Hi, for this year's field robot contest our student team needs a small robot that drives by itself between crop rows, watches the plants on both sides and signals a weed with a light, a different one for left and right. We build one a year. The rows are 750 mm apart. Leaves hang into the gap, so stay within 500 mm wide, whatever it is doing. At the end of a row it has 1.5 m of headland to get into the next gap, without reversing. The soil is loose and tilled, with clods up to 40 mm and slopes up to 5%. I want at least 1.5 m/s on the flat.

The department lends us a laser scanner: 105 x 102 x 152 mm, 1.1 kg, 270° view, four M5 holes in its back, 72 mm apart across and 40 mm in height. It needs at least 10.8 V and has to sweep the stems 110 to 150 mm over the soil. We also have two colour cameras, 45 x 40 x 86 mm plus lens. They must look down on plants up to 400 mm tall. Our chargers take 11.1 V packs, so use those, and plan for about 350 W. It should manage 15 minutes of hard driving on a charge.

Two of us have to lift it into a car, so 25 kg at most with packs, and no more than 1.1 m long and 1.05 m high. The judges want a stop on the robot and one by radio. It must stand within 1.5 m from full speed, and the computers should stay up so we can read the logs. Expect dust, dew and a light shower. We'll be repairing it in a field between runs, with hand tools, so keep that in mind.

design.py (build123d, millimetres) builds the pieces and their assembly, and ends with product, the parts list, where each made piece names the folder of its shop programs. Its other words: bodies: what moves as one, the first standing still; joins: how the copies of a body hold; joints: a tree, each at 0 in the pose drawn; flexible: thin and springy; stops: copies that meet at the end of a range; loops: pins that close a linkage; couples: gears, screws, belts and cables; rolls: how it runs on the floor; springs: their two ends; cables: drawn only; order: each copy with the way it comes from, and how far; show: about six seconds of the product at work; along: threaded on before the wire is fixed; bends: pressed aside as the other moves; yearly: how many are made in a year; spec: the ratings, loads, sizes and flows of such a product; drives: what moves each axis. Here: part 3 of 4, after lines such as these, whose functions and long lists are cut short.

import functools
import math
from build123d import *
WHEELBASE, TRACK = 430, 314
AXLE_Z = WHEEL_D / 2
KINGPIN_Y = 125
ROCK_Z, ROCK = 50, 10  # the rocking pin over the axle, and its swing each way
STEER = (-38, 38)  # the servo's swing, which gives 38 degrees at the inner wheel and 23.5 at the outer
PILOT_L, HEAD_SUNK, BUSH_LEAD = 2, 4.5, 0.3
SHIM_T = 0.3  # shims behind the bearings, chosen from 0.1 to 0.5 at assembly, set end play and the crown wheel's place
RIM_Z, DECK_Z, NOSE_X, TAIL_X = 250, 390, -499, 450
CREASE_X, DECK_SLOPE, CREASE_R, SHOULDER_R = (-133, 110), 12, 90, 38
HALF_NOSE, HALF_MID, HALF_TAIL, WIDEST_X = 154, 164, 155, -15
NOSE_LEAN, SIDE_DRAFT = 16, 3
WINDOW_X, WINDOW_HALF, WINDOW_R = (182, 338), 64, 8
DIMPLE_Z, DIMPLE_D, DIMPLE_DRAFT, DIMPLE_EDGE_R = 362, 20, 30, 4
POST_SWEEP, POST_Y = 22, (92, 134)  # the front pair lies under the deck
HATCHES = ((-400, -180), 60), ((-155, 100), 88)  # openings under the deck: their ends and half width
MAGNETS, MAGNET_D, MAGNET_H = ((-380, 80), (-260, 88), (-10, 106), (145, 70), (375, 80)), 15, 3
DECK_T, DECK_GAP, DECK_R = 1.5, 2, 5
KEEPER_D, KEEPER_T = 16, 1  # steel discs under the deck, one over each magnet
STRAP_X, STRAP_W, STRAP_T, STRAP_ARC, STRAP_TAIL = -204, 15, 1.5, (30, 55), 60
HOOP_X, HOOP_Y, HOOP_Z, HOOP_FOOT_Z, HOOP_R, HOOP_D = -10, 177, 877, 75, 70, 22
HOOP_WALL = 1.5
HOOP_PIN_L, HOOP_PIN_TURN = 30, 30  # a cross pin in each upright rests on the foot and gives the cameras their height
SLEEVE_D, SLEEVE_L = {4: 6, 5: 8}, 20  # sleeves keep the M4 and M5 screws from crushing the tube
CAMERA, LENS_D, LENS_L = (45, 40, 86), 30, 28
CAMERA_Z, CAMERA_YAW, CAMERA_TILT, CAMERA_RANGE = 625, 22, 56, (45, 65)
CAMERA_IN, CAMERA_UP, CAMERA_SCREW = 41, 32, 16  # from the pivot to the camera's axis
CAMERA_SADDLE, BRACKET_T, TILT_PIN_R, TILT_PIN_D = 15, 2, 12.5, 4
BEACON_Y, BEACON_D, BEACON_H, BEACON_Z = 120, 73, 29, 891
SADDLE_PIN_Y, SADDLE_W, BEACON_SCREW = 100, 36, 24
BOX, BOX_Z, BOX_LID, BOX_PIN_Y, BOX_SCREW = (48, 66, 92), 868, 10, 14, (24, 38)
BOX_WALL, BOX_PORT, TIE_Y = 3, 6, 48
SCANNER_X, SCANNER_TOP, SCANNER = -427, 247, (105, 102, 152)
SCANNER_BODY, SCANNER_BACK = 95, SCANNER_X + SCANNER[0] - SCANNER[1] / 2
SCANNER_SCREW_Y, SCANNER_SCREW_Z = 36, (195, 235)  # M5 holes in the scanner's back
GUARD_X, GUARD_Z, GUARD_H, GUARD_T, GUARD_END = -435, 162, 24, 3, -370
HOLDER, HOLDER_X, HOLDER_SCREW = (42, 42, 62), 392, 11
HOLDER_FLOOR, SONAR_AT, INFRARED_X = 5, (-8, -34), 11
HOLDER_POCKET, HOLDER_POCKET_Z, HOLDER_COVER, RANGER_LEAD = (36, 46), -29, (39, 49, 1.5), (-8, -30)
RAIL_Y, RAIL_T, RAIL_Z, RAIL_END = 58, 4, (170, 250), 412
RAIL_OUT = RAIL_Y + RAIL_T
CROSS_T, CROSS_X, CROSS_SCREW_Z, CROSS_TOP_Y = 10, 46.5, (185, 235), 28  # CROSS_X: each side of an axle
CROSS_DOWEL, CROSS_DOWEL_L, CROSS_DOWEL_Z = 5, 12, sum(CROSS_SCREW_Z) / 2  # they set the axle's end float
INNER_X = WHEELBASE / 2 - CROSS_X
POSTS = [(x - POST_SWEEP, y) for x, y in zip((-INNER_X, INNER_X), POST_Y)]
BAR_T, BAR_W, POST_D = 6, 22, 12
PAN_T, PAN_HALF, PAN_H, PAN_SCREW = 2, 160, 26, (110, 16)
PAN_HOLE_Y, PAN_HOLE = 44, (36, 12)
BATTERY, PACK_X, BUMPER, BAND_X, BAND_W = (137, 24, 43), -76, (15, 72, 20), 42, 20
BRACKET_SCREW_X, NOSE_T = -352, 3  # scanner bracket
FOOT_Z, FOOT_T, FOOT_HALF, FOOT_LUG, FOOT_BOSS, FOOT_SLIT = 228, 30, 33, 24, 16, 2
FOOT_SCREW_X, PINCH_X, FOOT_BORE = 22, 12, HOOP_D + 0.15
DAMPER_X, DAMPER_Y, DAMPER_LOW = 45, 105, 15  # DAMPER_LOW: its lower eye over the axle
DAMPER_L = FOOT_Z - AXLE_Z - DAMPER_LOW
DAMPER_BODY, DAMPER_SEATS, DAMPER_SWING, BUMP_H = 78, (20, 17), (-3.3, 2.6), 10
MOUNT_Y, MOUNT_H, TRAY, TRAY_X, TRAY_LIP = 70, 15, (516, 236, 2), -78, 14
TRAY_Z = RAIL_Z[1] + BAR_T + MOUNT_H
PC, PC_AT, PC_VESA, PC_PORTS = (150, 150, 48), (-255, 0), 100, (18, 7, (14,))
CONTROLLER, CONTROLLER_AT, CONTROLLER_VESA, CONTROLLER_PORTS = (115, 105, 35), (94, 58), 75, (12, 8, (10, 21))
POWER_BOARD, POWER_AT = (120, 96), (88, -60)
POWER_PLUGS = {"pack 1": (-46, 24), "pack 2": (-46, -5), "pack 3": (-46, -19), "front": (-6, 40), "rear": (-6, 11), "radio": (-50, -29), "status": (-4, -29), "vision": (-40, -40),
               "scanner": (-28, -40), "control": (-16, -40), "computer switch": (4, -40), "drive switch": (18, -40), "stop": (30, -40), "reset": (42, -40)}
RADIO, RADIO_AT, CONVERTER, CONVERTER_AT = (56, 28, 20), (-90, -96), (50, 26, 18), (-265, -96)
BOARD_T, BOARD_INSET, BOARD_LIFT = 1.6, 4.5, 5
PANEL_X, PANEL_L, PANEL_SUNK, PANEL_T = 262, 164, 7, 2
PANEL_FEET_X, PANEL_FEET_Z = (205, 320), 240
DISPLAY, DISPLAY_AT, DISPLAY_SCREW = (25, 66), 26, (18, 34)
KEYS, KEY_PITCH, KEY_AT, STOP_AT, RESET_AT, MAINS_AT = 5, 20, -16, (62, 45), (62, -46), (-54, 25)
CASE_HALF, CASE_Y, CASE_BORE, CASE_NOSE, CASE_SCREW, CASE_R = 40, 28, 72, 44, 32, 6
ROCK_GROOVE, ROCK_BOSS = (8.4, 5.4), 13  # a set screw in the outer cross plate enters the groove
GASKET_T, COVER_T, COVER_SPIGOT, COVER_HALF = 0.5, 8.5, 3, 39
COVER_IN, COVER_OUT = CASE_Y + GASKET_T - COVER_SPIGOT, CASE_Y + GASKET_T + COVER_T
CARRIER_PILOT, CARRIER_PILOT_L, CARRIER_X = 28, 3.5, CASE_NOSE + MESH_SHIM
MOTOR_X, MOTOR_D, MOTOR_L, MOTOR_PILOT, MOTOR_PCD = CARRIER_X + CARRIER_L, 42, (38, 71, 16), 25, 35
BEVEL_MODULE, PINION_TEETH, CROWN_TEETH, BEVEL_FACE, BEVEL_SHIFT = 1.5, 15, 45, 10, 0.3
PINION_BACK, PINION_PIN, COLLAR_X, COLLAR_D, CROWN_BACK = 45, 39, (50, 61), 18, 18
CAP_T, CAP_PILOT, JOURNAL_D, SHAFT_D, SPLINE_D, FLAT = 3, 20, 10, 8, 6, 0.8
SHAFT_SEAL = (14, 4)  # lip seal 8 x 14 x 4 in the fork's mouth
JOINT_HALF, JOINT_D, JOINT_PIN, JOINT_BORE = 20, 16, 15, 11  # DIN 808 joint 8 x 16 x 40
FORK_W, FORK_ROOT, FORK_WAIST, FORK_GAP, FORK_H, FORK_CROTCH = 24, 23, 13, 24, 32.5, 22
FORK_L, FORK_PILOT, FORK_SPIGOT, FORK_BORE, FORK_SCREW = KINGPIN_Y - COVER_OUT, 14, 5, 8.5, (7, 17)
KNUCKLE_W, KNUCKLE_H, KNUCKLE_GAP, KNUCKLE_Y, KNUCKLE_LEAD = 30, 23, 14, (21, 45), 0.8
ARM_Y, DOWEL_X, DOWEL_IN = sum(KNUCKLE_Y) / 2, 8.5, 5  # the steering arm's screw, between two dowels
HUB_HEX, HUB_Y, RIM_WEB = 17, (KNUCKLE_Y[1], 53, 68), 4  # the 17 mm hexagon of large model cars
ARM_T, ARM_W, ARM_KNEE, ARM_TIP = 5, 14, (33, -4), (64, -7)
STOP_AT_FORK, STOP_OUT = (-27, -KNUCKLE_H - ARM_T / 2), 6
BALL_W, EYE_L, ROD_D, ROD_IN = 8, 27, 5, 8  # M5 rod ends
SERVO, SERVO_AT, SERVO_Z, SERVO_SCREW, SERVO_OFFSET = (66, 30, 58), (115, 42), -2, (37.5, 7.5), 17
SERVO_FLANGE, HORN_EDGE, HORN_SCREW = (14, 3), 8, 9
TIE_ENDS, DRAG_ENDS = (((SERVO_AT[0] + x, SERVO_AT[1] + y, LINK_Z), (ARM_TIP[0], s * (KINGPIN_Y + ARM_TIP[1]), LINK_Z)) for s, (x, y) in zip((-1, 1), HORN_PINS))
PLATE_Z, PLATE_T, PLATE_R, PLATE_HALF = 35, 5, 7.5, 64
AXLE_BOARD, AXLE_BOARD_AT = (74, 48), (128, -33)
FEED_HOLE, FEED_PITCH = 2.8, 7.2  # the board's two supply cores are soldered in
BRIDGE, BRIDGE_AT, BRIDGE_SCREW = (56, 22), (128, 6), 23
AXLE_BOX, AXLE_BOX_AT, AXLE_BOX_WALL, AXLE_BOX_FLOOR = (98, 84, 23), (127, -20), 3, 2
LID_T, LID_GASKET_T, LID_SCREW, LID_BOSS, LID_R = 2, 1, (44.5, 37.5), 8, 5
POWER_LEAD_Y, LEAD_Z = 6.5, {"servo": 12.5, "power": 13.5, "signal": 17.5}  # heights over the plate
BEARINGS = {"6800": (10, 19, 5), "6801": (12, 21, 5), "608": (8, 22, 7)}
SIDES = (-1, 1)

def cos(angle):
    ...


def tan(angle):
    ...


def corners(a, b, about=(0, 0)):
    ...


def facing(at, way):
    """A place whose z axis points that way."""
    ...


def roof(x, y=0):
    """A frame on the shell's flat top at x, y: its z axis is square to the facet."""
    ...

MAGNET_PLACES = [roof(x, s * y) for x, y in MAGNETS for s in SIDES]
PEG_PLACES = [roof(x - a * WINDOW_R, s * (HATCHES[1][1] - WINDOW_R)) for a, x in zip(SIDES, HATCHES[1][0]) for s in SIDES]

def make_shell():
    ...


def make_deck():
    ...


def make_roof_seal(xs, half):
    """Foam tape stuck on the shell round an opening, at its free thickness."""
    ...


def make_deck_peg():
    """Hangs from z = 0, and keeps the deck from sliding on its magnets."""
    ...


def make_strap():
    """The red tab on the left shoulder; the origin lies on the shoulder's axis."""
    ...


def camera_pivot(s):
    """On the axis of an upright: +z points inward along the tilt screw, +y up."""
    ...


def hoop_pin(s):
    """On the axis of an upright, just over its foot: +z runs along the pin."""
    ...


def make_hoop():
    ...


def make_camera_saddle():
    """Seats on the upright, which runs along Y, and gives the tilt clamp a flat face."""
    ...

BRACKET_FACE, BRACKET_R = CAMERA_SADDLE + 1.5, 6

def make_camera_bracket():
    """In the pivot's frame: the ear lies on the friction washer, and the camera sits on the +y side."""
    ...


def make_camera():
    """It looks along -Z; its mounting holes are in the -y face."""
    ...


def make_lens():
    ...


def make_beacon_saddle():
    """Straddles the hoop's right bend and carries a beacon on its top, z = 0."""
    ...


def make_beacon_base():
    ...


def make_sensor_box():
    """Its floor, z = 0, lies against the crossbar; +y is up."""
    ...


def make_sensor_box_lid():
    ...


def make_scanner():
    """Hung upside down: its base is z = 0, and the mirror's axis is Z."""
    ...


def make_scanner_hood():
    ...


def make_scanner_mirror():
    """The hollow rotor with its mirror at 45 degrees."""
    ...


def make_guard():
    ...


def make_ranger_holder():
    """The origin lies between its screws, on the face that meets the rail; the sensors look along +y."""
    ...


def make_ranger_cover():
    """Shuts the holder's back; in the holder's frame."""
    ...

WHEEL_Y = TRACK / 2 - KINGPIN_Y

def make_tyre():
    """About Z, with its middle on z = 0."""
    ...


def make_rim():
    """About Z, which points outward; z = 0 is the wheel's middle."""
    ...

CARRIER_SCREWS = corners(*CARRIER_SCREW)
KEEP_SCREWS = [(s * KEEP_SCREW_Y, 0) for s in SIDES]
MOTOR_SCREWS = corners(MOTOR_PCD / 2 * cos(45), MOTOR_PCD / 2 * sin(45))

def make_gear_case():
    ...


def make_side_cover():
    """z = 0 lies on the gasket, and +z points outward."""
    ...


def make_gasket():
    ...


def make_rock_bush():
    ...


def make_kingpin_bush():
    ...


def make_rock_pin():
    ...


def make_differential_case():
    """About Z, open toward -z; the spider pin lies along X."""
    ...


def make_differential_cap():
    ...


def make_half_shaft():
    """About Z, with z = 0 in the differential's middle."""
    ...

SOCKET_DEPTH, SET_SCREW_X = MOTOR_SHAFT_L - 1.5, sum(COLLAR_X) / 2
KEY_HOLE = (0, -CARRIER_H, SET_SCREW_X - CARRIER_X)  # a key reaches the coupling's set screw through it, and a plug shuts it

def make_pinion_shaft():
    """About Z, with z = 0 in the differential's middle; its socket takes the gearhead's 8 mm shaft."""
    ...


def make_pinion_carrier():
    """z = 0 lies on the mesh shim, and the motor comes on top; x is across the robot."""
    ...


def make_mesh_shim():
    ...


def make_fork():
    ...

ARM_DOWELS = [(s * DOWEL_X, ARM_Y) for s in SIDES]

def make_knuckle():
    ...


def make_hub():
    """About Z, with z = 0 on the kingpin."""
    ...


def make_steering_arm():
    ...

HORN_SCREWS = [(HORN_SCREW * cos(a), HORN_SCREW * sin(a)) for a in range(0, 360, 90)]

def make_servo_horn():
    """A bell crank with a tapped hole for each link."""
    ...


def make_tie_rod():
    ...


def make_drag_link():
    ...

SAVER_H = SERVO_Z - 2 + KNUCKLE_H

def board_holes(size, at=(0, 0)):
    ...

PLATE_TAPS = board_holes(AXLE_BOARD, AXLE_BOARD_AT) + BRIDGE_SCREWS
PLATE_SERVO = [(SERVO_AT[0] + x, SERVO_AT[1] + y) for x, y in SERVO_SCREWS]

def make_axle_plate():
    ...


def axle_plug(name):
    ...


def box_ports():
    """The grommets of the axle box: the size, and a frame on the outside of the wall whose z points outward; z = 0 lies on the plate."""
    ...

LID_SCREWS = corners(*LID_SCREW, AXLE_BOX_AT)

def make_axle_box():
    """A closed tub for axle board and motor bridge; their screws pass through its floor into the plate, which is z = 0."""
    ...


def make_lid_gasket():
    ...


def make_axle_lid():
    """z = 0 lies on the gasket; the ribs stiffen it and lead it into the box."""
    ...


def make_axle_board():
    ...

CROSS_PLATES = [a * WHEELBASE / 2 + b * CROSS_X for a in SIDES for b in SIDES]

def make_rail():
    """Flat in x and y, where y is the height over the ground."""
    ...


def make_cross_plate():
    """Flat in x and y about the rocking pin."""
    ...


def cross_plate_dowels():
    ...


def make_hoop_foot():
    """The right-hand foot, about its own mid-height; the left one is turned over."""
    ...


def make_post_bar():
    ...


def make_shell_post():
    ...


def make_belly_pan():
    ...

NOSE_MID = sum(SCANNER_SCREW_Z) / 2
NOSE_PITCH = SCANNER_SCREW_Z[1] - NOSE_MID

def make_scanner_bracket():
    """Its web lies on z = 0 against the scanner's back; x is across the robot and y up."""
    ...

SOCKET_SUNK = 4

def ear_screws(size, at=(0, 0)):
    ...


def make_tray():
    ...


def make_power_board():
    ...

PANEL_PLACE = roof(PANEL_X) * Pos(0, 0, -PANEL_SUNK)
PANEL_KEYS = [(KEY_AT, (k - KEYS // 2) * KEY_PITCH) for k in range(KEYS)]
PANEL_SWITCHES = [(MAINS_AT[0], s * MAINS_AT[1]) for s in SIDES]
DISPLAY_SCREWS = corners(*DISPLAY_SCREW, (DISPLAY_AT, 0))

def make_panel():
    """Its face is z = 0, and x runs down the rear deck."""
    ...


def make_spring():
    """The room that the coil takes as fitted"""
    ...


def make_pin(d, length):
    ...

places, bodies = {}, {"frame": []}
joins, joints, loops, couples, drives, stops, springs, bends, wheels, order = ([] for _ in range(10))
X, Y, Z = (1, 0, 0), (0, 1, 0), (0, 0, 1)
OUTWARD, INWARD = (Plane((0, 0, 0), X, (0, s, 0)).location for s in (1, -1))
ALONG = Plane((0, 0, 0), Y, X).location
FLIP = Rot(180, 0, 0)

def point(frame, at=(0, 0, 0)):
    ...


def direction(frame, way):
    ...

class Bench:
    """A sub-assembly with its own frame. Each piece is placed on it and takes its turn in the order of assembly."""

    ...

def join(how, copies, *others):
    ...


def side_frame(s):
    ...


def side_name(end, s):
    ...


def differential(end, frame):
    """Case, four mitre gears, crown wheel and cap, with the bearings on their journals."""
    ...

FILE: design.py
def drive_unit(end, frame, crown):
    """Gearmotor, pinion shaft with its two bearings, carrier and pinion."""
    body = f"{end} pinion"
    bench = Bench(f"{end} drive unit", frame * Plane((0, 0, 0), (0, -1, 0), X).location, f"{end} axle")
    motor = bench.unit([("Gearmotor", Pos(0, 0, MOTOR_X), None), ("Gearmotor shaft", Pos(0, 0, MOTOR_X), body)])
    spindle = Bench(f"{end} pinion shaft", bench.frame, body)
    shaft = spindle.put("Pinion shaft")
    rings = [spindle.bearing("6801", Pos(0, 0, z), (0, 0, way), body, bench.body) for z, way in ((PINION_BACK, -1), (COLLAR_X[1], 1))]
    bench.take(spindle, (0, 0, -1), 40)
    bench.put("Set screw M5x5", facing((SHAFT_D / 2 - 0.6 + 5, 0, SET_SCREW_X), X), body=body)
    bench.put("Pinion shim", Pos(0, 0, PINION_BACK - SHIM_T), (0, 0, -1))
    carrier = bench.put("Pinion carrier", Pos(0, 0, CARRIER_X), (0, 0, -1), 60)
    bench.put("Set screw M5x5", Pos(0, 0, CARRIER_X) * facing(KEY_HOLE, (0, -1, 0)), travel=15)
    bench.put_all("Cap screw M3x25", [Pos(x, y, CARRIER_X + HEAD_SUNK) * FLIP for x, y in MOTOR_SCREWS])
    pinion = bench.put("Pinion", way=(0, 0, -1), body=body)
    join("press", bench.put("Cross pin 3x14", facing((0, -7, PINION_PIN), Y), body=body), shaft)
    for inner, outer in rings:
        join("press", inner, shaft)
    bench.joint(body, bench.body, body, (0, 0, SET_SCREW_X), Z)
    couples.append({"follows": body, "drive": f"{end} drive", "ratio": CROWN_TEETH / PINION_TEETH, "between": [pinion, crown]})
    # Motor of size 775: 13000 rpm idle at 12 V, 8.8 mN m/A; 100 mN m at 13 A rated, limited to 20 A; 48 : 1 at 78%.
    # Both axles pull 82 N for good, which climbs 5 degrees in tilled soil, and 133 N at the peak; 2.5 m/s on full packs, 2.2 m/s at 11.1 V
    drives.append({"joint": f"{end} drive", "by": motor, "rated": 3.7, "peak": 6, "speed": 1500, "brake": False})
    return bench


def axle_arm(end, frame, s):
    """Side cover and fork, with the kingpin bushes, the shaft seal and the steering stop."""
    bench = Bench(f"{side_name(end, s)} fork", frame * side_frame(s), f"{end} axle")
    corner = Pos(0, KINGPIN_Y, 0)
    fork = bench.put("Fork", corner)
    for up in SIDES:
        bush = bench.place("Kingpin bush", corner * facing((0, 0, up * FORK_GAP), (0, 0, -up)))
        bench.step([bush], path=[direction(bench.frame, (0, 0, -12 * up)), direction(bench.frame, (30, 0, 0))])
        join("press", bush, fork)
    join("press", bench.put("Shaft seal", corner * OUTWARD * Pos(0, 0, -FORK_CROTCH - SHAFT_SEAL[1]), travel=45), fork)
    bench.put("Set screw M4x16", corner * facing((s * (FORK_W / 2 + STOP_OUT), *STOP_AT_FORK), (s, 0, 0)))
    bench.put("Thin nut M4", corner * facing((s * FORK_W / 2, *STOP_AT_FORK), (s, 0, 0)))
    bench.put("Side cover", OUTWARD * Pos(0, 0, CASE_Y + GASKET_T), (0, 0, -1))
    bench.put_all("Cap screw M4x16", [OUTWARD * Pos(x, y, COVER_IN + HEAD_SUNK) * FLIP for x, y in corners(*FORK_SCREW)])
    bench.put("Differential shim", OUTWARD * Pos(0, 0, COVER_IN + BEARINGS["6800"][2]), (0, 0, -1))
    return bench


def wheel_corner(end, frame, s):
    """Knuckle with hub, bearings, universal joint, half shaft and steering arm."""
    name = side_name(end, s)
    knuckle_body, wheel, shaft_body, cross = (f"{name} {what}" for what in ("knuckle", "wheel", "half shaft", "joint cross"))
    bench = Bench(knuckle_body, frame * side_frame(s) * Pos(0, KINGPIN_Y, 0), knuckle_body)
    knuckle = bench.put("Knuckle")
    join("press", bench.put_all("Dowel", [Pos(x, y, DOWEL_IN - KNUCKLE_H) * FLIP for x, y in ARM_DOWELS], travel=20), knuckle)
    join("press", bench.bearing("608", OUTWARD * Pos(0, 0, KNUCKLE_Y[0]), (0, 0, -1), wheel, knuckle_body)[1], knuckle)
    bench.put("Bearing spacer", OUTWARD * Pos(0, 0, KNUCKLE_Y[0] + BEARINGS["608"][2]), body=wheel)
    join("press", bench.bearing("608", INWARD * Pos(0, 0, -HUB_Y[0]), (0, 0, -1), wheel, knuckle_body)[1], knuckle)
    hub = bench.put("Hub", OUTWARD, body=wheel)
    bench.put("Shim", OUTWARD * Pos(0, 0, JOINT_HALF), (0, 0, -1), body=wheel)  # chosen from 0.8 to 1.2 for 0.05 of end float
    joint = bench.unit([("Outer yoke", OUTWARD, wheel), ("Joint cross", OUTWARD, cross), ("Inner yoke", INWARD, shaft_body)], (0, -1, 0), 50)
    join("press", bench.put("Cross pin 3x16", Pos(-8, JOINT_PIN, 0) * ALONG, body=wheel), hub)
    shaft = bench.put("Half shaft", OUTWARD * Pos(0, 0, -KINGPIN_Y), (0, 0, -1), body=shaft_body)
    inner_pin = bench.put("Cross pin 3x16", Pos(-8, -JOINT_PIN, 0) * ALONG, body=shaft_body)
    join("press", inner_pin, shaft)
    boot = bench.put("Joint boot", OUTWARD, (0, 0, -1), 150, wheel)
    join("press", boot, joint[0])
    bends.extend([boot, other] for other in (*joint[1:], shaft, inner_pin))
    bench.step([bench.place("Steering arm", Pos(0, 0, -KNUCKLE_H - ARM_T / 2) * Rot(0, 0 if s > 0 else 180, 0))], (0, 0, -1), 20)
    bench.put("Cap screw M5x12", Pos(0, ARM_Y, -KNUCKLE_H - ARM_T) * FLIP)
    # the inner wheel is steered to 38 degrees, and the fork's stop screw meets its arm at 40
    bench.joint(f"{name} kingpin", f"{end} axle", knuckle_body, (0, 0, 0), Z, range=[-39, 39])
    bench.joint(wheel, knuckle_body, wheel, (0, WHEEL_Y, 0), Y)
    bench.joint(cross, shaft_body, cross, (0, 0, 0), Z, range=[-45, 45])
    bench.loop(cross, wheel, (6.3, 0, 0), X)
    return bench, knuckle


def steering_link(name, frame, rod, start, finish, balls):
    """A rod with two rod ends and their lock nuts; each ball moves with what it is screwed to."""
    along = Vector(finish) - Vector(start)
    bench = Bench(name, frame * Plane(start, along, Z).location, name)
    bench.put(rod, Pos(along.length / 2, 0, 0) * ALONG)
    for spot, ball in zip((Location(), Pos(along.length, 0, 0) * Rot(0, 0, 180)), balls):
        bench.put("Thin nut M5", spot * Pos(EYE_L, 0, 0) * ALONG, (0, 0, -1), 20)
        bench.unit([("Rod end", spot, None), ("Rod end ball", spot, ball)], direction(spot, (-1, 0, 0)), 20)
    return bench


def axle_plate(end, frame):
    """The bent plate with the steering servo, and the open box with axle board and motor bridge."""
    horn = f"{end} servo horn"
    bench = Bench(f"{end} axle plate", frame, f"{end} axle")
    plate = bench.put("Axle plate")
    servo, top = Pos(*SERVO_AT, SERVO_Z), PLATE_Z + PLATE_T
    bench.put_all("Servo spacer", [Pos(x, y, SERVO_Z + sum(SERVO_FLANGE)) for x, y in PLATE_SERVO], (0, 0, -1))
    unit = bench.unit([("Steering servo", servo, None), ("Servo output", servo, horn)], (0, 0, -1), 70)
    bench.put_all("Cap screw M4x35", [Pos(x, y, SERVO_Z + SERVO_FLANGE[0]) * FLIP for x, y in PLATE_SERVO], travel=60)
    bench.put_all("Lock nut M4", [Pos(x, y, top) for x, y in PLATE_SERVO])
    saver = servo * Pos(0, 0, -2)
    bench.put("Servo saver", saver, (0, 0, -1), body=horn)
    bench.put("Cap screw M3x10", saver * Pos(0, 0, -9) * FLIP, body=horn)
    bench.put("Servo horn", saver * Pos(0, 0, -SAVER_H - ARM_T), (0, 0, -1), body=horn)
    bench.put_all("Cap screw M3x10", [saver * Pos(x, y, -SAVER_H - ARM_T) * FLIP for x, y in HORN_SCREWS], body=horn)
    box = Bench(f"{end} axle box", frame * Pos(0, 0, top), bench.body)
    join("glue", box.put("Axle box"), plate)  # bedded in silicone, which seals the screw holes in its floor
    for size, port in box_ports():
        box.put(f"{size} grommet", port, travel=10)
    bench.take(box, Z, 30)
    bench.put("Axle board", Pos(*AXLE_BOARD_AT, top + BOARD_LIFT))
    bench.put("Motor bridge", Pos(*BRIDGE_AT, top + BOARD_LIFT))
    bench.put_all("Cap screw M3x12", [Pos(x, y, top + BOARD_LIFT + BOARD_T) for x, y in PLATE_TAPS])
    bench.joint(f"{end} steering", bench.body, horn, (*SERVO_AT, SERVO_Z), Z, range=list(STEER))
    drives.append({"joint": f"{end} steering", "by": unit, "rated": 4, "peak": 6, "speed": 200})
    return bench


def axle_module(end, frame):
    """One of the two identical modules, with the cross plates that it rocks between."""
    body = f"{end} axle"
    bench = Bench(f"{end} module", frame, body)
    case = bench.put("Gear case")
    for s in SIDES:
        join("press", bench.put("Rock bush", facing((s * CASE_HALF, 0, ROCK_Z), (s, 0, 0))), case)
    gears, crown, rings = differential(end, frame)
    bench.take(gears, (0, -1, 0), 80)
    for s in SIDES:
        side = side_frame(s)
        bench.put("Gasket", side * OUTWARD * Pos(0, 0, CASE_Y))
        bench.take(axle_arm(end, frame, s), (0, s, 0), 30)
        bench.put_all("Cap screw M4x16", [side * OUTWARD * Pos(x, y, COVER_OUT) for x, y in corners(CASE_SCREW, CASE_SCREW)], travel=25)
        corner, knuckle = wheel_corner(end, frame, s)
        bench.take(corner, (0, s, 0), 150)
        for up in SIDES:
            join("press", bench.put("Kingpin", facing((0, s * KINGPIN_Y, up * FORK_H), (0, 0, up)), body=corner.body), knuckle)
    bench.put("Mesh shim", Pos(CASE_NOSE, 0, 0) * ALONG)
    bench.take(drive_unit(end, frame, crown), X, 50)
    bench.put_all("Cap screw M3x25", [Pos(MOTOR_X - HEAD_SUNK, y, z) * ALONG for y, z in KEEP_SCREWS], travel=35)
    pin = Pos(0, 0, ROCK_Z) * ALONG
    bench.put("Rock pin", pin, (0, 0, -1), 110, "frame")
    for s in SIDES:
        plate = Bench(f"{end} cross plate {'AB'[s > 0]}", frame * pin * Pos(0, 0, s * CROSS_X))
        copy = plate.put("Cross plate")
        for spot, way in cross_plate_dowels():
            join("press", plate.put("Frame dowel", facing(spot, way) * Pos(0, 0, RAIL_T - CROSS_DOWEL_L), travel=20), copy)
        bench.take(plate, (s, 0, 0), 30)
    bench.put("Set screw M5x8", Pos(-CROSS_X, 0, ROCK_Z - ROCK_GROOVE[0] / 2 - 8) * FLIP, travel=20, body="frame")
    bench.take(axle_plate(end, frame), X, 140)
    bench.put_all("Cap screw M4x35", [Pos(MOTOR_X + PLATE_T, y, z) * ALONG for y, z in CARRIER_SCREWS], travel=45)
    rim = PLATE_Z + PLATE_T + AXLE_BOX[2]  # the box is shut once motor, encoder and both leads to the frame are connected
    bench.put("Lid gasket", Pos(0, 0, rim))
    bench.put("Axle lid", Pos(0, 0, rim + LID_GASKET_T))
    bench.put_all("Tapping screw", [Pos(x, y, rim + LID_GASKET_T + LID_T) for x, y in LID_SCREWS])
    bench.joint(f"{end} rocking", "frame", body, (0, 0, ROCK_Z), X, range=[-ROCK, ROCK])
    for s, rod, ends in zip(SIDES, ("Tie rod", "Drag link"), (TIE_ENDS, DRAG_ENDS)):
        link, horn, knuckle = f"{end} {rod.lower()}", f"{end} servo horn", f"{side_name(end, s)} knuckle"
        bench.take(steering_link(link, frame, rod, *ends, (horn, knuckle)), (0, 0, -1), 40)
        for ball, length, on in zip(ends, (12, 20), (horn, knuckle)):
            bench.put(f"Button screw M5x{length}", Pos(*ball) * Pos(0, 0, -BALL_W / 2) * FLIP, body=on)
        bench.put("Lock nut M5", Pos(*ends[1]) * Pos(0, 0, BALL_W / 2 + ARM_T), body=knuckle)
        bench.joint(link, horn, link, ends[0], Z, range=[-70, 70])
        bench.loop(link, knuckle, ends[1], Z)
    return bench

def hang_damper(robot, end, frame, s):
    name = f"{side_name(end, s)} damper"
    top = Pos(WHEELBASE / 2 - DAMPER_X, s * DAMPER_Y, FOOT_Z - AXLE_Z)
    low = Pos(0, 0, -DAMPER_L)
    bench = Bench(name, frame * top, name)
    rod = f"{name} rod"
    tube, _, bump = bench.unit([("Damper body", Location(), None), ("Damper rod", low, rod), ("Bump stop", low * Pos(0, 0, DAMPER_SEATS[1]), rod)])
    spring = bench.put("Damper spring", low * Pos(0, 0, DAMPER_SEATS[1]), (0, 0, -1), 120)
    bench.put("Spring cup", low * Pos(0, 0, DAMPER_SEATS[1] - 4), (0, 0, -1), body=rod)
    eyes = [(at * facing((DAMPER_X - FOOT_HALF, 0, 0), (-1, 0, 0)), on) for at, on in ((Location(), "frame"), (low, f"{end} axle"))]
    for face, on in eyes:
        bench.put("Damper bush", face * Pos(0, 0, BALL_W), travel=20, body=on)
    # the range is what the rocking axle asks of the eye
    bench.joint(name, "frame", name, (0, 0, 0), X, range=sorted(s * a for a in DAMPER_SWING))
    bench.joint(rod, name, rod, (0, 0, -DAMPER_BODY), Z, "slide", range=[-19, 19])
    bench.loop(rod, f"{end} axle", (0, 0, -DAMPER_L), X)
    springs.append({"copy": spring, "from": [name, point(bench.frame, (0, 0, -DAMPER_SEATS[0]))], "to": [rod, point(bench.frame, (0, 0, DAMPER_SEATS[1] - DAMPER_L))]})
    stops.append({"joint": f"{end} rocking", "at": s * ROCK, "between": [bump, tube]})
    for face, on in eyes:
        robot.put("Damper sleeve", bench.frame * face, travel=20, body=on)
    robot.take(bench, direction(frame, (0, s, 0)), 50)
    for (face, on), length in zip(eyes, (25, 30)):
        robot.put(f"Cap screw M5x{length}", bench.frame * face * Pos(0, 0, 2 * BALL_W), travel=length + 4, body=on)
    robot.put("Lock nut M5", bench.frame * face * Pos(0, 0, -PLATE_T) * FLIP, travel=12, body=on)


def fit_wheel(robot, end, frame, s):
    name = f"{side_name(end, s)} wheel"
    hub = frame * side_frame(s) * Pos(0, KINGPIN_Y, 0) * OUTWARD
    bench = Bench(name, hub * Pos(0, 0, WHEEL_Y), name)
    rim = bench.put("Rim")
    tyre = bench.put("Tyre", travel=70)
    join("glue", tyre, rim)
    robot.take(bench, direction(hub, Z), 80)
    robot.put("Washer M8", hub * Pos(0, 0, HUB_Y[1] + RIM_WEB), body=name)
    robot.put("Lock nut M8", hub * Pos(0, 0, HUB_Y[1] + RIM_WEB + 1.6), body=name)
    if s > 0:
        wheels.append([name, tyre])


def rail_side(s):
    bench = Bench(f"{side_name('front', s)} rail")
    bench.put("Rail", INWARD * Pos(0, 0, -RAIL_OUT if s > 0 else RAIL_Y))
    foot = bench.place("Hoop foot", Pos(0, 0, FOOT_Z) * Rot(0 if s > 0 else 180, 0, 0))
    bench.step([foot], (0, s, 0), 30)
    bench.put_all("Cap screw M6x16", [facing((k * FOOT_SCREW_X, s * RAIL_Y, FOOT_Z), (0, -s, 0)) for k in SIDES])
    return bench, foot


def fit_trim(bench, name, spot):
    bench.put(name, spot, None, in_place="wound")  # cut from the roll and pushed on along the edge


def belly_pan():
    bench = Bench("belly pan", Pos(0, 0, RAIL_Z[0]))
    pan = bench.put("Belly pan")
    for s in SIDES:
        join("press", bench.put_all("Clinch nut M4", [facing((k * PAN_SCREW[0], s * (RAIL_Y - PAN_T), PAN_SCREW[1]), (0, -s, 0)) for k in SIDES], travel=15), pan)
        join("glue", bench.put("Battery bumper", Pos(PACK_X + s * (BATTERY[0] + BUMPER[0]) / 2, 0, PAN_T)), pan)
        fit_trim(bench, "Pan edge trim", Pos(0, s * PAN_HOLE_Y, 0))
    packs = [bench.put("Battery", Pos(PACK_X, k * BATTERY[1], PAN_T), travel=60) for k in (-1, 0, 1)]
    for s in SIDES:
        strap = bench.put("Battery strap", Pos(PACK_X + s * BAND_X, 0, 0), None, in_place="tied")
        join("tie", strap, packs[0], packs[2])  # closed by its hooks and loops
    return bench


def scanner_head():
    bench = Bench("scanner head")
    web = Pos(SCANNER_BACK, 0, NOSE_MID) * ALONG
    bracket = bench.put("Scanner bracket", web)
    for s in SIDES:
        join("press", bench.put_all("Clinch nut M5", [facing((BRACKET_SCREW_X, s * (RAIL_Y - NOSE_T), z), (0, -s, 0)) for z in SCANNER_SCREW_Z], travel=15), bracket)
    base = Pos(SCANNER_X, 0, SCANNER_TOP)
    hood = base * Pos(0, 0, -SCANNER_BODY)
    scanner, _, mirror = bench.unit([("Scanner", base, None), ("Scanner hood", hood, None), ("Scanner mirror", hood, "scanner mirror")], (-1, 0, 0))
    bench.put_all("Cap screw M5x10", [web * Pos(x, y, NOSE_T) for x, y in corners(SCANNER_SCREW_Y, NOSE_PITCH)])
    bench.joint("scanner mirror", "frame", "scanner mirror", point(hood, (0, 0, 10)), Z)
    drives.append({"joint": "scanner mirror", "by": [scanner, mirror], "rated": 0.01, "peak": 0.03, "speed": 18000})
    return bench


def ranger_frame(a, s):
    """The front holders stand up from their screws, clear of the scan plane; the rear ones hang."""
    return Pos(a * HOLDER_X, s * (RAIL_OUT + GUARD_T * (a < 0)), GUARD_Z) * side_frame(s) * Rot(0, 180 * (a < 0), 0)


def fit_rangers(robot, end, a, s):
    bench = Bench(f"{end} {side_name('front', s).split()[1]} rangers", ranger_frame(a, s))
    holder = bench.put(f"{end.capitalize()} ranger holder")
    for name, x in (("Ultrasonic ranger", SONAR_AT[0]), ("Infrared ranger", INFRARED_X)):
        join("glue", bench.put(name, Pos(x, HOLDER[1] - 12, SONAR_AT[1]) * OUTWARD, (0, 0, -1), 50), holder)
    join("glue", bench.put("Ranger cover", way=(0, -1, 0)), holder)
    robot.take(bench, (0, s, 0), 40)
    robot.put_all(f"Cap screw M4x{12 if a < 0 else 10}", [bench.frame * Pos(k * HOLDER_SCREW, HOLDER_FLOOR, 0) * OUTWARD for k in SIDES], travel=55)


def electronics_tray():
    bench = Bench("electronics tray", Pos(0, 0, TRAY_Z))
    tray, top = bench.put("Tray"), TRAY[2]
    holes = board_holes(POWER_BOARD, POWER_AT)
    join("press", bench.put_all("Standoff", [Pos(x, y, 0) for x, y in holes], (0, 0, -1)), tray)
    fit_trim(bench, "Tray edge trim", Location())
    # the sockets of both computers face the well
    for name, at, vesa, turn in (("Vision computer", PC_AT, PC_VESA, 180), ("Control computer", CONTROLLER_AT, CONTROLLER_VESA, 0)):
        bench.put(name, Pos(*at, top) * Rot(0, 0, turn))
        bench.put_all("Button screw M4x8", [Pos(x, y, 0) * FLIP for x, y in corners(vesa / 2, vesa / 2, at)])
    bench.put("Power board", Pos(*POWER_AT, 8))
    bench.put_all("Button screw M3x8", [Pos(x, y, 8 + BOARD_T) for x, y in holes])
    for name, size, at in (("Radio stop", RADIO, RADIO_AT), ("Scanner converter", CONVERTER, CONVERTER_AT)):
        bench.put(name, Pos(*at, top))
        bench.put_all("Button screw M3x10", [Pos(x, y, top + 2) for x, y in ear_screws(size, at)])
        bench.put_all("Lock nut M3", [Pos(x, y, 0) * FLIP for x, y in ear_screws(size, at)])
    return bench


def operator_panel():
    bench = Bench("operator panel", PANEL_PLACE)
    panel = bench.put("Panel")
    bench.put("Display", Pos(DISPLAY_AT, 0, 0), (0, 0, -1))
    bench.put_all("Button screw M3x8", [Pos(x, y, 0) for x, y in DISPLAY_SCREWS])
    join("snap", bench.put_all("Main switch", [Pos(x, y, 0) for x, y in PANEL_SWITCHES]), panel)
    for name, spots, m in (("Key", PANEL_KEYS, 12), ("Reset button", [RESET_AT], 12), ("Stop button", [STOP_AT], 16)):
        bench.put_all(name, [Pos(x, y, 0) for x, y in spots])
        bench.put_all(f"Ring nut M{m}", [Pos(x, y, -PANEL_T) * FLIP for x, y in spots])
    return bench


def camera_frame(s):
    """In the middle of a camera: it looks along -z."""
    return camera_pivot(s) * Rot(0, 0, s * CAMERA_TILT) * Plane((0, CAMERA_UP, CAMERA_IN), (0, 0, -s), (s, 0, 0)).location


def sleeved_screw(hoop, frame, m, length):
    """Through the tube along +z of a frame on its axis; the sleeve stands on the inside of the far wall."""
    head = frame * Pos(0, 0, math.sqrt((HOOP_D / 2 - HOOP_WALL) ** 2 - (SLEEVE_D[m] / 2) ** 2) - SLEEVE_L - 0.02)
    hoop.put(f"Tube sleeve M{m}", head, (0, 0, -1), 30)
    hoop.put(f"Button screw M{m}x{length}", head * FLIP, travel=length + 10)


def fit_camera(hoop, s):
    name, pivot = f"{side_name('front', s)} camera", camera_pivot(s)
    bench = Bench(name, camera_frame(s), name)
    bench.put("Camera")
    bench.put("Lens", Pos(0, 0, -CAMERA[2] / 2 - 6), (0, 0, -1))
    bracket = bench.put("Camera bracket", bench.frame.inverse() * pivot * Rot(0, 0, s * CAMERA_TILT), (0, -1, 0))
    bench.put_all("Button screw M4x8", [facing((0, -CAMERA[1] / 2 - BRACKET_T, k * CAMERA_SCREW), (0, -1, 0)) for k in SIDES])
    sleeved_screw(hoop, pivot, 5, 40)
    hoop.put("Camera saddle", pivot)
    pin = hoop.put("Tilt pin", pivot * Pos(0, -TILT_PIN_R, 0.3 - HOOP_D / 2))
    join("glue", pin, "Hoop-1")
    stops.extend({"joint": f"{name} tilt", "at": a - CAMERA_TILT, "between": [pin, bracket]} for a in CAMERA_RANGE)
    washer = hoop.put("Friction washer", pivot * Pos(0, 0, CAMERA_SADDLE))
    hoop.take(bench, direction(pivot, Z), 40)
    hoop.put("Washer M5", pivot * Pos(0, 0, BRACKET_FACE + BRACKET_T), travel=14)
    hoop.put("Lock nut M5", pivot * Pos(0, 0, BRACKET_FACE + BRACKET_T + 1), travel=14)
    hoop.joint(f"{name} tilt", "frame", name, point(pivot, (0, 0, BRACKET_FACE)), direction(pivot, (0, 0, s)), range=[a - CAMERA_TILT for a in CAMERA_RANGE], holds_by=[washer, bracket])


BOX_PLACE = Pos(HOOP_X + HOOP_D / 2, 0, BOX_Z) * ALONG
GLAND_PLACE = BOX_PLACE * facing((0, -BOX[2] / 2, (BOX[0] - BOX_LID) / 2 + 2), (0, -1, 0))
TAPES = [("Tape", -1, 568, 150), ("Tape", -1, 312, 180), ("Wide tape", 1, 524, -125), ("Wide tape", 1, 312, 180)]  # side, height, and the way its cables lie


def camera_hoop():
    bench = Bench("hoop")
    hoop = bench.put("Hoop")
    join("press", bench.put_all("Tube cap", [Pos(HOOP_X, s * HOOP_Y, HOOP_FOOT_Z) for s in SIDES], (0, 0, -1)), hoop)
    for s, colour in zip(SIDES, ("Amber", "Red")):
        join("glue", bench.put("Hoop pin", hoop_pin(s) * Pos(0, 0, -HOOP_PIN_L / 2)), hoop)
        beacon = Bench(f"{colour.lower()} beacon", Pos(HOOP_X, s * BEACON_Y, BEACON_Z) * side_frame(s))
        beacon.put("Beacon saddle")
        beacon.unit([(f"{colour} beacon base", Location(), None), (f"{colour} beacon lens", Location(), None)], Z)
        beacon.put_all("Button screw M4x10", [Pos(k * BEACON_SCREW, 0, -4) * FLIP for k in SIDES])
        bench.take(beacon, Z, 50)
        front, back = (facing((HOOP_X + k * SADDLE_W / 2, s * SADDLE_PIN_Y, HOOP_Z), (k, 0, 0)) for k in SIDES)
        bench.put("Saddle sleeve", front * Pos(0, 0, -SADDLE_W), travel=45)
        for face, fastener in ((front, "Button screw M4x45"), (back, "Lock nut M4")):
            bench.put("Washer M4", face)
            bench.put(fastener, face * Pos(0, 0, 0.8), travel=55)
        fit_camera(bench, s)
    box = bench.put("Sensor box", BOX_PLACE)
    for s in SIDES:
        sleeved_screw(bench, facing((HOOP_X, s * BOX_PIN_Y, HOOP_Z), X), 4, 35)
        for name, lift in (("Washer M4", 0), ("Lock nut M4", 0.8)):
            bench.put(name, BOX_PLACE * Pos(s * BOX_PIN_Y, HOOP_Z - BOX_Z, BOX_WALL + lift), travel=50)
    bench.put("Cable gland", GLAND_PLACE)
    bench.put("Gland nut", GLAND_PLACE * Pos(0, 0, -BOX_WALL) * FLIP, travel=12)
    pad = bench.put("Gyroscope pad", BOX_PLACE * Pos(0, -15, BOX_WALL), travel=50)
    join("glue", pad, box, bench.put("Gyroscope", BOX_PLACE * Pos(0, -15, BOX_WALL + 3), travel=50))
    lid = BOX_PLACE * Pos(0, 0, BOX[0] - BOX_LID)
    bench.put("Sensor box lid", lid)
    bench.put_all("Tapping screw", [lid * Pos(x, y, BOX_LID - 4) for x, y in corners(*BOX_SCREW)])
    for name, s, z, turn in TAPES:
        join("glue", bench.put(name, Pos(HOOP_X, s * HOOP_Y, z) * Rot(0, 0, turn), None, in_place="wound"), hoop)
    for s in SIDES:
        join("tie", bench.put("Cable tie", Plane((HOOP_X, s * TIE_Y, HOOP_Z), X, Y).location, None, in_place="tied"), hoop)
    return bench


def shoulder_axis(x):
    """On the axis of the shell's left shoulder under the hood at x, with the frame's x along that axis."""
    def centre(u):
        z = point(roof(u), (0, 0, -SHOULDER_R))[2]
        half = HALF_MID - (HALF_MID - HALF_NOSE) * (WIDEST_X - u) / (WIDEST_X - NOSE_X) - (z - RIM_Z) * tan(SIDE_DRAFT)
        return Vector(point(roof(u, SHOULDER_R / cos(SIDE_DRAFT) - half), (0, 0, -SHOULDER_R)))
    along = (centre(x + 10) - centre(x)).normalized()
    return Plane(centre(x), along, along.cross(Vector(Y))).location


def shell():
    bench = Bench("shell")
    body = bench.put("Shell")
    magnets = [bench.put("Magnet", place * Pos(0, 0, DECK_GAP - KEEPER_T - MAGNET_H), travel=20) for place in MAGNET_PLACES]
    seals = [bench.put(name, travel=20) for name in ("Front hatch seal", "Middle hatch seal", "Window seal")]
    join("glue", [*magnets, *seals, bench.put("Side strap", shoulder_axis(STRAP_X), (0, -0.7, 0.7))], body)
    return bench, magnets


def deck():
    bench = Bench("deck")
    sheet = bench.put("Deck")
    for place in PEG_PLACES:
        join("glue", bench.put("Deck peg", place * Pos(0, 0, DECK_GAP), (0, 0, -1), 20), sheet)
    keepers = [bench.put("Magnet keeper", place * Pos(0, 0, DECK_GAP - KEEPER_T), (0, 0, -1), 20) for place in MAGNET_PLACES]
    join("glue", keepers, sheet)
    return bench, keepers


AXLES = {"front": Pos(-WHEELBASE / 2, 0, AXLE_Z), "rear": Pos(WHEELBASE / 2, 0, AXLE_Z) * Rot(0, 0, 180)}


def robot():
    bench, feet = Bench("robot"), {}
    rail, feet[-1] = rail_side(-1)
    bench.take(rail)
    for end, frame in AXLES.items():
        bench.take(axle_module(end, frame), Y, 300)
    for s in SIDES:
        if s > 0:
            bench.take(belly_pan(), Y, 140)
            rail, feet[s] = rail_side(s)
            bench.take(rail, Y, 150)
        bench.put_all("Cap screw M5x16", [facing((x, s * RAIL_OUT, z), (0, s, 0)) for x in CROSS_PLATES for z in CROSS_SCREW_Z])
    for s in SIDES:
        bench.put_all("Button screw M4x8", [facing((k * PAN_SCREW[0], s * RAIL_OUT, RAIL_Z[0] + PAN_SCREW[1]), (0, s, 0)) for k in SIDES])
        for end, frame in AXLES.items():
            hang_damper(bench, end, frame, s)
    bench.take(scanner_head(), (-1, 0, 0), 110)
    for s in SIDES:
        bench.put_all("Cap screw M5x10", [facing((BRACKET_SCREW_X, s * RAIL_OUT, z), (0, s, 0)) for z in SCANNER_SCREW_Z])
    bench.put("Nose guard", Pos(GUARD_X, 0, GUARD_Z), (-1, 0, 0), 130)
    for a, end in zip(SIDES, AXLES):
        bar = Bench(f"{end} post bar", Pos(a * INNER_X, 0, RAIL_Z[1]))
        bar.put("Post bar")
        posts = [(-POST_SWEEP, s * POST_Y[a > 0]) for s in SIDES]
        bar.put_all("Shell post", [Pos(x, y, BAR_T) for x, y in posts])
        bar.put_all("Cap screw M5x16", [Pos(x, y, 0) * FLIP for x, y in posts])
        bar.put_all("Rubber mount", [Pos(0, s * MOUNT_Y, BAR_T) for s in SIDES])
        bench.take(bar, Z, 30)
        bench.put_all("Cap screw M5x16", [bar.frame * Pos(0, s * CROSS_TOP_Y, BAR_T) for s in SIDES])
        for s in SIDES:
            fit_rangers(bench, end, a, s)
    bench.take(electronics_tray(), Z, 120)
    bench.put_all("Button screw M4x6", [Pos(x, y, TRAY_Z + TRAY[2]) for x, y in corners(INNER_X, MOUNT_Y)])
    bench.take(operator_panel(), Z, 130)
    for s in SIDES:
        bench.put_all("Button screw M4x6", [facing((x, s * (RAIL_OUT + PANEL_T), PANEL_FEET_Z), (0, s, 0)) for x in PANEL_FEET_X], travel=20)
        for end, frame in AXLES.items():
            fit_wheel(bench, end, frame, s)
    cover, magnets = shell()
    bench.take(cover, Z, 160)
    for name, lift in (("Washer M5", 0), ("Button screw M5x10", 1)):
        bench.put_all(name, [Pos(x, s * y, DIMPLE_Z + lift) for x, y in POSTS for s in SIDES])
    hatch, keepers = deck()
    bench.take(hatch, (-0.2, 0, 1), 160)
    for magnet, keeper in zip(magnets, keepers):
        join("magnet", magnet, keeper)
    bench.take(camera_hoop(), Z, 340)
    for s in SIDES:
        bench.put("Cap screw M5x30", facing((PINCH_X, s * (HOOP_Y + FOOT_BOSS), FOOT_Z), (0, s, 0)))
        join("clamp", feet[s], "Hoop-1")
    order.extend(bench.steps)


robot()


# ---------------------------------------------------------------- wiring
# Two drive rails, 11.1 V, 14 A rated and 24 A for seconds: pack 1 feeds the front axle and pack 2 the rear one. No two packs are ever joined.
#   Each rail has a 25 A fuse, a changeover relay (40 A make, 30 A break) and a 2 x 2.5 mm2 lead to its 25 A motor bridge,
#   which drives the gear motor (13 A rated, 20 A peak) and brakes it electrically.
#   At rest each relay lays a 0.33 ohm resistor across its rail: the motor feeds it through the bridge's diodes, with 22 A at top speed,
#   and the robot stops from 2.5 m/s within 1 m, also when switched off or without packs. It has no friction brake, and creeps on a firm slope over 7 degrees.
#   Two 2.5 mm2 cores bring the axle board its supply from the bridge's terminals; a five-core lead carries only PWM, direction, enable and current.
#   Behind resettable fuses, the board feeds the steering servo (4 A fuse, 3.4 A peak, two pins a pole) and its own 5 V regulator (0.5 A).
#   It reads steering angle, encoder and the motor's thermistor, lowers the current limit of a hot motor, is flashed over the CAN bus,
#   and brakes when that has been silent for 200 ms.
# Stop chain, 0.2 A from the computer rail: a 0.5 A fuse, stop button, drive switch and radio stop in series, then the coils of both drive relays and of a latch relay.
#   Only the reset button pulls them in, and the latch relay's own contact holds them; its second contact tells the control computer. The motors can't feed the chain.
# Computer rail, 11.1 V, 5 A: pack 3, a 7.5 A fuse and the computer switch.
#   It feeds both computers, the radio stop and the scanner's converter, and stays on when the drives are cut.
# Scanner rail, 24 V, 0.5 A: from that converter, because the scanner with its mirror motor needs more than 10.8 V.
# Vision computer: scanner and control computer by Ethernet; both cameras by USB, which gives them 5 V.
# Control computer: a CAN lead to each axle board, 120 ohms and a TVS array at the plug on each; 5 V and analogue inputs for the rangers; display and keys; the cameras' trigger;
#   the computer rail and RS-485 for the gyroscope, whose two outputs switch the beacons.
# An axle's power and bus leads are not tied: their plugs lie under the middle hatch and pass through the belly pan's holes.
# Each other cable ends in a keyed plug and is tied to the frame along its way; it is drawn bare, up to its socket

cables = []


def on(frame, *points, body="frame"):
    return [(body, Vector(point(frame, p))) for p in points]


def at(*points):
    return on(Location(), *points)


def lead(d, stations, finish="black rubber", r=None):
    """A cable along straight runs between the stations, with each corner rounded as widely as the runs allow, up to r."""
    names, points = zip(*stations)
    runs = [b - a for a, b in zip(points, points[1:])]
    ways = [run.normalized() for run in runs]
    wants = [0, *(tan(a.get_angle(b) / 2) for a, b in zip(ways, ways[1:])), 0]
    fits = [run.length / max(a + b, 0.001) for run, a, b in zip(runs, wants, wants[1:])]
    through = [(names[0], points[0], ways[0])]
    for k in range(1, len(runs)):
        back = wants[k] * min(r or 5 * d, fits[k - 1], fits[k])
        for spot, way in ((points[k] - ways[k - 1] * back, ways[k - 1]), (points[k] + ways[k] * back, ways[k])):
            if (spot - through[-1][1]).length > 1 and (spot - points[-1]).length > 1:
                through.append((names[k], spot, way))
    through.append((names[-1], points[-1], ways[-1]))
    cables.append({"d": d, "finish": finish, "through": [[name, [round(v, 2) for v in spot], [round(v, 3) for v in way]] for name, spot, way in through]})


def power_plug(name, height, pin=0):
    """Down from that height into a plug of the power board."""
    x, y = (a + b for a, b in zip(POWER_AT, POWER_PLUGS[name]))
    return at((x + pin, y, height), (x + pin, y, TRAY_Z + 8 + BOARD_T))


def computer_socket(size, place, ports, column, row, start):
    """From x = start into a socket in the face of a computer that looks that way."""
    pitch, count, rows = ports
    y, z = place[1] + (column - (count - 1) / 2) * pitch, TRAY_Z + TRAY[2] + rows[row]
    return at((start, y, z), (place[0] + math.copysign(size[0] / 2 - SOCKET_SUNK, start - place[0]), y, z))


def vision_socket(column, start):
    return computer_socket(PC, PC_AT, PC_PORTS, column, 0, start)


def control_socket(column, row, start):
    return computer_socket(CONTROLLER, CONTROLLER_AT, CONTROLLER_PORTS, column, row, start)


def wire_axle(end, frame):
    def here(*points):
        return on(frame, *points, body=f"{end} axle")

    top, terminal, tail = PLATE_Z + PLATE_T, BRIDGE_AT[0] + 18, MOTOR_X + sum(MOTOR_L)
    board, (low, mid, high) = top + BOARD_LIFT + BOARD_T, (top + z for z in LEAD_Z.values())
    wall = AXLE_BOX_AT[0] + AXLE_BOX[0] / 2
    lead(6, here((tail, POWER_LEAD_Y, 0), (tail + 18, POWER_LEAD_Y, 0), (tail + 18, POWER_LEAD_Y, mid), (terminal, POWER_LEAD_Y, mid)), "red rubber")
    x, y = axle_plug("encoder")
    lead(3.5, here((tail - 3, -16, 0), (tail - 3, y, 0), (tail - 3, y, high), (x, y, high), (x, y, board)), "grey rubber", 11)
    x, y = axle_plug("servo")
    lead(3.5, here((x, SERVO_AT[1] - SERVO[1] / 2, low), (x, 12, low), (x, 0, high), (x, y, high), (x, y, board)), "orange rubber", 11)
    x, y = axle_plug("bridge")
    lead(3.5, here((x, BRIDGE_AT[1] + 2, board), (x, BRIDGE_AT[1] + 2, high), (x, y, high), (x, y, board)), "grey rubber")
    x, y = axle_plug("feed")
    for s, finish in zip(SIDES, ("red rubber", "black rubber")):
        lead(3, here((terminal - 4 + 2 * s, BRIDGE_AT[1] - 10, board + 9), (x + s * FEED_PITCH / 2, y, board + 9), (x + s * FEED_PITCH / 2, y, board)), finish)
    power = here((terminal, 0, mid), (wall - 12, -POWER_LEAD_Y, mid), (200, -POWER_LEAD_Y, mid)) + on(frame, (212, -PAN_HOLE_Y, mid))
    x, y = axle_plug("bus")
    bus = here((x, y, board), (x, y, high), (201, y, high))
    if end == "front":
        lead(6, power + at((-3, -PAN_HOLE_Y, 190), (-12, -50, 255), (-12, -50, 347)) + power_plug(end, 347), "red rubber", 19)
        under_pan = at((-12, -20, 160), (-10, PAN_HOLE_Y, 157))
        lead(3.5, bus + under_pan + at((-10, PAN_HOLE_Y, 232), (0, 39, 255)) + control_socket(2, 1, 0), "violet rubber", 13)
    else:
        lead(6, power + at((3, PAN_HOLE_Y, 200), (12, 0, 305), (12, 0, 356)) + power_plug(end, 356), "red rubber", 19)
        lead(3.5, bus + at((12, PAN_HOLE_Y, 222), (6, 28, 266)) + control_socket(1, 1, 6), "violet rubber", 13)


def wire_rangers(a, s):
    frame, back = ranger_frame(a, s), HOLDER[1] - 12
    x, z = SONAR_AT
    lead(2, on(frame, (INFRARED_X, back - 6, z - 7), (INFRARED_X, 12, z - 7), (x, 12, z - 7), (x, back - 1.6, z - 7)), "grey rubber")
    socket = control_socket((s > 0) + 2 * (a < 0), 0, 18)
    board = on(frame, (RANGER_LEAD[0], back - 1.6, RANGER_LEAD[1]))
    (out, _, z), y = board[0][1], socket[0][1].Y
    if a < 0:  # up beside the scanner, under the tray and past the packs
        lane = 49 + 3 * s
        run = at((out, s * 55, z), (out, s * 55, 262), *([(out, lane, 262)] if s < 0 else []), (-285, lane, 262), (18, lane, 262))
    else:
        run = at((out, s * 52, z), (335, s * 46, z), (335, s * 46, 200), (300, y, 222), (150, y, 222), (110, y, 256), (18, y, 256))
    lead(3, board + run + socket, "grey rubber", 11)


def beside_hoop(s, z, turn, out, side=0):
    """A point beside an upright: out from the tube's skin in the direction turn."""
    return on(Pos(HOOP_X, s * HOOP_Y, z) * Rot(0, 0, turn), (HOOP_D / 2 + out, side, 0))


def down_the_leg(s, out, side=0):
    """Through both tapes of an upright, and under the shell's rim."""
    stations = [spot for _, hand, z, turn in TAPES if hand == s for dz in (16, -16) for spot in beside_hoop(s, z + dz, turn, out, side)]
    x, y = stations[-1][1].X - 17, stations[-1][1].Y
    return stations + at((x, y, 255), (x, y, 226), (x + side, y - s * 40, 226), (x + side, y - s * 40, 300))


def camera_loop(s, plug, reach):
    """Out of the camera's back, and in a loop behind it to the upright."""
    back = CAMERA[2] / 2 + 5
    start = on(camera_frame(s), (plug * 8, 2, back), (plug * 8, 2, back + 30), body=f"{side_name('front', s)} camera")
    return start + at((reach, s * 138 + plug * 7, 700), (reach + 6, s * 140 + plug * 6, 625))


def wire_hoop():
    lead(5, camera_loop(-1, 1, 66) + at((-12, -150, 596)) + down_the_leg(-1, 2.7) + at((-155, -135, 326), (-155, -36, 326)) + vision_socket(1, -155), "#b9bab6 rubber", 45)
    lead(5, camera_loop(1, 1, 48) + at((-12, 152, 570)) + down_the_leg(1, 8.7) + at((-155, 135, 326), (-155, 36, 326)) + vision_socket(5, -155), r=45)
    lead(4, camera_loop(1, -1, 62) + at((-14, 157, 581)) + down_the_leg(1, 4.6, -2.8) + at((-20, 104, 296)) + control_socket(7, 0, 10), "#b9bab6 rubber", 45)
    hanging = on(GLAND_PLACE, (0, 0, -13), (0, 0, 48)) + at((34, 100, 726), (6, 172, 702), (5, 172, 600), (-8, 160, 565))
    lead(5, hanging + down_the_leg(1, 4.4, 2.7) + control_socket(7, 1, -8), "#9a9c9e rubber", 45)
    for s in SIDES:
        x, port, root = HOOP_X + HOOP_D / 2 + 1.5, HOOP_X + HOOP_D / 2 + BOX_PORT, BEACON_Y - 31.5
        way = [(x, root, BEACON_Z), (x, root, HOOP_Z), (x, TIE_Y - 3.5, HOOP_Z), (port, 36, HOOP_Z), (port, 23, HOOP_Z), (port + 8, 23, 864), (port + 8, 16.5, 852)]
        lead(2.5, at(*[(x, s * y, z) for x, y, z in way]))


def wire_deck():
    end = PACK_X + BATTERY[0] / 2
    for k, name in zip((1, 0, -1), ("pack 1", "pack 2", "pack 3")):
        y, lane = k * BATTERY[1], 10 * k - 32
        lead(6, at((end, y, 203), (end + 22, y, 203), (0, lane, 327)) + power_plug(name, 327), "red rubber")
    plugs, z = SCANNER_BACK + 22, SCANNER_TOP - 32
    (front, back), y, low = (CONVERTER_AT[0] + s * CONVERTER[0] / 2 for s in SIDES), CONVERTER_AT[1] - 8, TRAY_Z + 13
    lead(4, at((back, y, low), (back + 25, y, low), (-170, -110, 304), (20, -112, 304)) + power_plug("scanner", 304))
    lead(4, at((front, y, low), (-358, y, low), (-358, -36, 260), (-322, -10, 260), (-322, -10, z), (plugs, -10, z)))
    lead(5, at((plugs, 10, z), (-322, 10, z), (-290, 0, z), (-151, 0, z)) + vision_socket(3, -151), "#2f8f4f rubber", 16)
    lead(5, vision_socket(0, -150)[::-1] + at((-115, -68, 292), (0, -76, 314)) + power_plug("vision", 314))
    lead(5, vision_socket(6, -150)[::-1] + control_socket(6, 1, -110), "#2f8f4f rubber")
    lead(4, control_socket(0, 1, 22)[::-1] + at((22, 16, 334)) + power_plug("control", 334))
    lead(3, control_socket(4, 0, 16)[::-1] + at((16, 62, 340)) + power_plug("status", 340), "grey rubber")
    x, y = RADIO_AT[0] + RADIO[0] / 2, RADIO_AT[1] + 4
    lead(3, at((x, y, low), (x + 30, y, low), (0, y, 298)) + power_plug("radio", 298), "grey rubber")


def wire_panel():
    switches = [("computer switch", PANEL_SWITCHES[1], 17), ("drive switch", PANEL_SWITCHES[0], 17), ("stop", STOP_AT, 20), ("reset", RESET_AT, 20)]
    for k, (name, (x, y), depth) in enumerate(switches):
        height = 314 - 5 * k
        for s in SIDES:
            terminal = on(PANEL_PLACE, (x + 2.5 * s, y, -depth), (x + 2.5 * s, y, -depth - 16 - s))
            lead(2, terminal + at((165 + s, -30 - 7 * k - s, height)) + power_plug(name, height, 1.25 * s), "yellow rubber")
    back = -PANEL_T - 5 - BOARD_T
    for x, y in PANEL_KEYS:
        lead(2, on(PANEL_PLACE, (x, y, -20), (x, y, -29), (DISPLAY_AT - 12, 0.7 * y, -29), (DISPLAY_AT - 12, 0.7 * y, back)), "grey rubber")
    lead(4, on(PANEL_PLACE, (DISPLAY_AT + 6, 10, back), (DISPLAY_AT + 6, 10, -42)) + at((165, 30, 326), (22, 64, 326)) + control_socket(4, 1, 22), "grey rubber")


for end, frame in AXLES.items():
    wire_axle(end, frame)
for a, s in corners(1, 1):
    wire_rangers(a, s)
wire_hoop()
wire_deck()
wire_panel()


if __name__ == "__main__":
    assembly = Compound(children=[
        places["Shell"][0] * make_shell(),  # Shell-1
        places["Deck"][0] * make_deck(),  # Deck-1
        *[at * make_deck_peg() for at in places["Deck peg"]],  # Deck peg
        places["Hoop"][0] * make_hoop(),  # Hoop-1
        *[at * make_hoop_foot() for at in places["Hoop foot"]],  # Hoop foot
        places["Nose guard"][0] * make_guard(),  # Nose guard-1
        *[at * make_camera_saddle() for at in places["Camera saddle"]],  # Camera saddle
        *[at * make_camera_bracket() for at in places["Camera bracket"]],  # Camera bracket
        *[at * make_beacon_saddle() for at in places["Beacon saddle"]],  # Beacon saddle
        places["Sensor box"][0] * make_sensor_box(),  # Sensor box-1
        places["Sensor box lid"][0] * make_sensor_box_lid(),  # Sensor box lid-1
        *[at * make_ranger_holder() for at in places["Front ranger holder"]],  # Front ranger holder
        *[at * make_ranger_holder() for at in places["Rear ranger holder"]],  # Rear ranger holder
        *[at * make_ranger_cover() for at in places["Ranger cover"]],  # Ranger cover
        *[at * make_rim() for at in places["Rim"]],  # Rim
        *[at * make_rail() for at in places["Rail"]],  # Rail
        *[at * make_cross_plate() for at in places["Cross plate"]],  # Cross plate
        *[at * make_post_bar() for at in places["Post bar"]],  # Post bar
        *[at * make_shell_post() for at in places["Shell post"]],  # Shell post
        places["Belly pan"][0] * make_belly_pan(),  # Belly pan-1
        places["Scanner bracket"][0] * make_scanner_bracket(),  # Scanner bracket-1
        places["Tray"][0] * make_tray(),  # Tray-1
        places["Panel"][0] * make_panel(),  # Panel-1
        places["Power board"][0] * make_power_board(),  # Power board-1
        *[at * make_gear_case() for at in places["Gear case"]],  # Gear case
        *[at * make_side_cover() for at in places["Side cover"]],  # Side cover
        *[at * make_gasket() for at in places["Gasket"]],  # Gasket
        *[at * make_rock_bush() for at in places["Rock bush"]],  # Rock bush
        *[at * make_rock_pin() for at in places["Rock pin"]],  # Rock pin
        *[at * make_differential_case() for at in places["Differential case"]],  # Differential case
        *[at * make_differential_cap() for at in places["Differential cap"]],  # Differential cap
        *[at * make_pinion_shaft() for at in places["Pinion shaft"]],  # Pinion shaft
        *[at * make_pinion_carrier() for at in places["Pinion carrier"]],  # Pinion carrier
        *[at * make_mesh_shim() for at in places["Mesh shim"]],  # Mesh shim
        *[at * make_half_shaft() for at in places["Half shaft"]],  # Half shaft
        *[at * make_fork() for at in places["Fork"]],  # Fork
        *[at * make_kingpin_bush() for at in places["Kingpin bush"]],  # Kingpin bush
        *[at * make_knuckle() for at in places["Knuckle"]],  # Knuckle
        *[at * make_hub() for at in places["Hub"]],  # Hub
        *[at * make_steering_arm() for at in places["Steering arm"]],  # Steering arm
        *[at * make_servo_horn() for at in places["Servo horn"]],  # Servo horn
        *[at * make_tie_rod() for at in places["Tie rod"]],  # Tie rod
        *[at * make_drag_link() for at in places["Drag link"]],  # Drag link
        *[at * make_axle_plate() for at in places["Axle plate"]],  # Axle plate
        *[at * make_axle_box() for at in places["Axle box"]],  # Axle box
        *[at * make_lid_gasket() for at in places["Lid gasket"]],  # Lid gasket
        *[at * make_axle_lid() for at in places["Axle lid"]],  # Axle lid
        *[at * make_axle_board() for at in places["Axle board"]],  # Axle board
        *[at * make_spring() for at in places["Damper spring"]],  # Damper spring
        places["Side strap"][0] * make_strap(),  # Side strap-1
        places["Front hatch seal"][0] * make_roof_seal(*HATCHES[0]),  # Front hatch seal-1
        places["Middle hatch seal"][0] * make_roof_seal(*HATCHES[1]),  # Middle hatch seal-1
        places["Window seal"][0] * make_roof_seal(WINDOW_X, WINDOW_HALF),  # Window seal-1
        *[at * make_pin(KEEPER_D, KEEPER_T) for at in places["Magnet keeper"]],  # Magnet keeper
        *[at * make_tyre() for at in places["Tyre"]],  # Tyre
        places["Scanner"][0] * make_scanner(),  # Scanner-1
        places["Scanner hood"][0] * make_scanner_hood(),  # Scanner hood-1

        places["Scanner mirror"][0] * make_scanner_mirror(),  # Scanner mirror-1
        *[at * make_camera() for at in places["Camera"]],  # Camera
        *[at * make_lens() for at in places["Lens"]],  # Lens
        places["Red beacon base"][0] * make_beacon_base(),  # Red beacon base-1
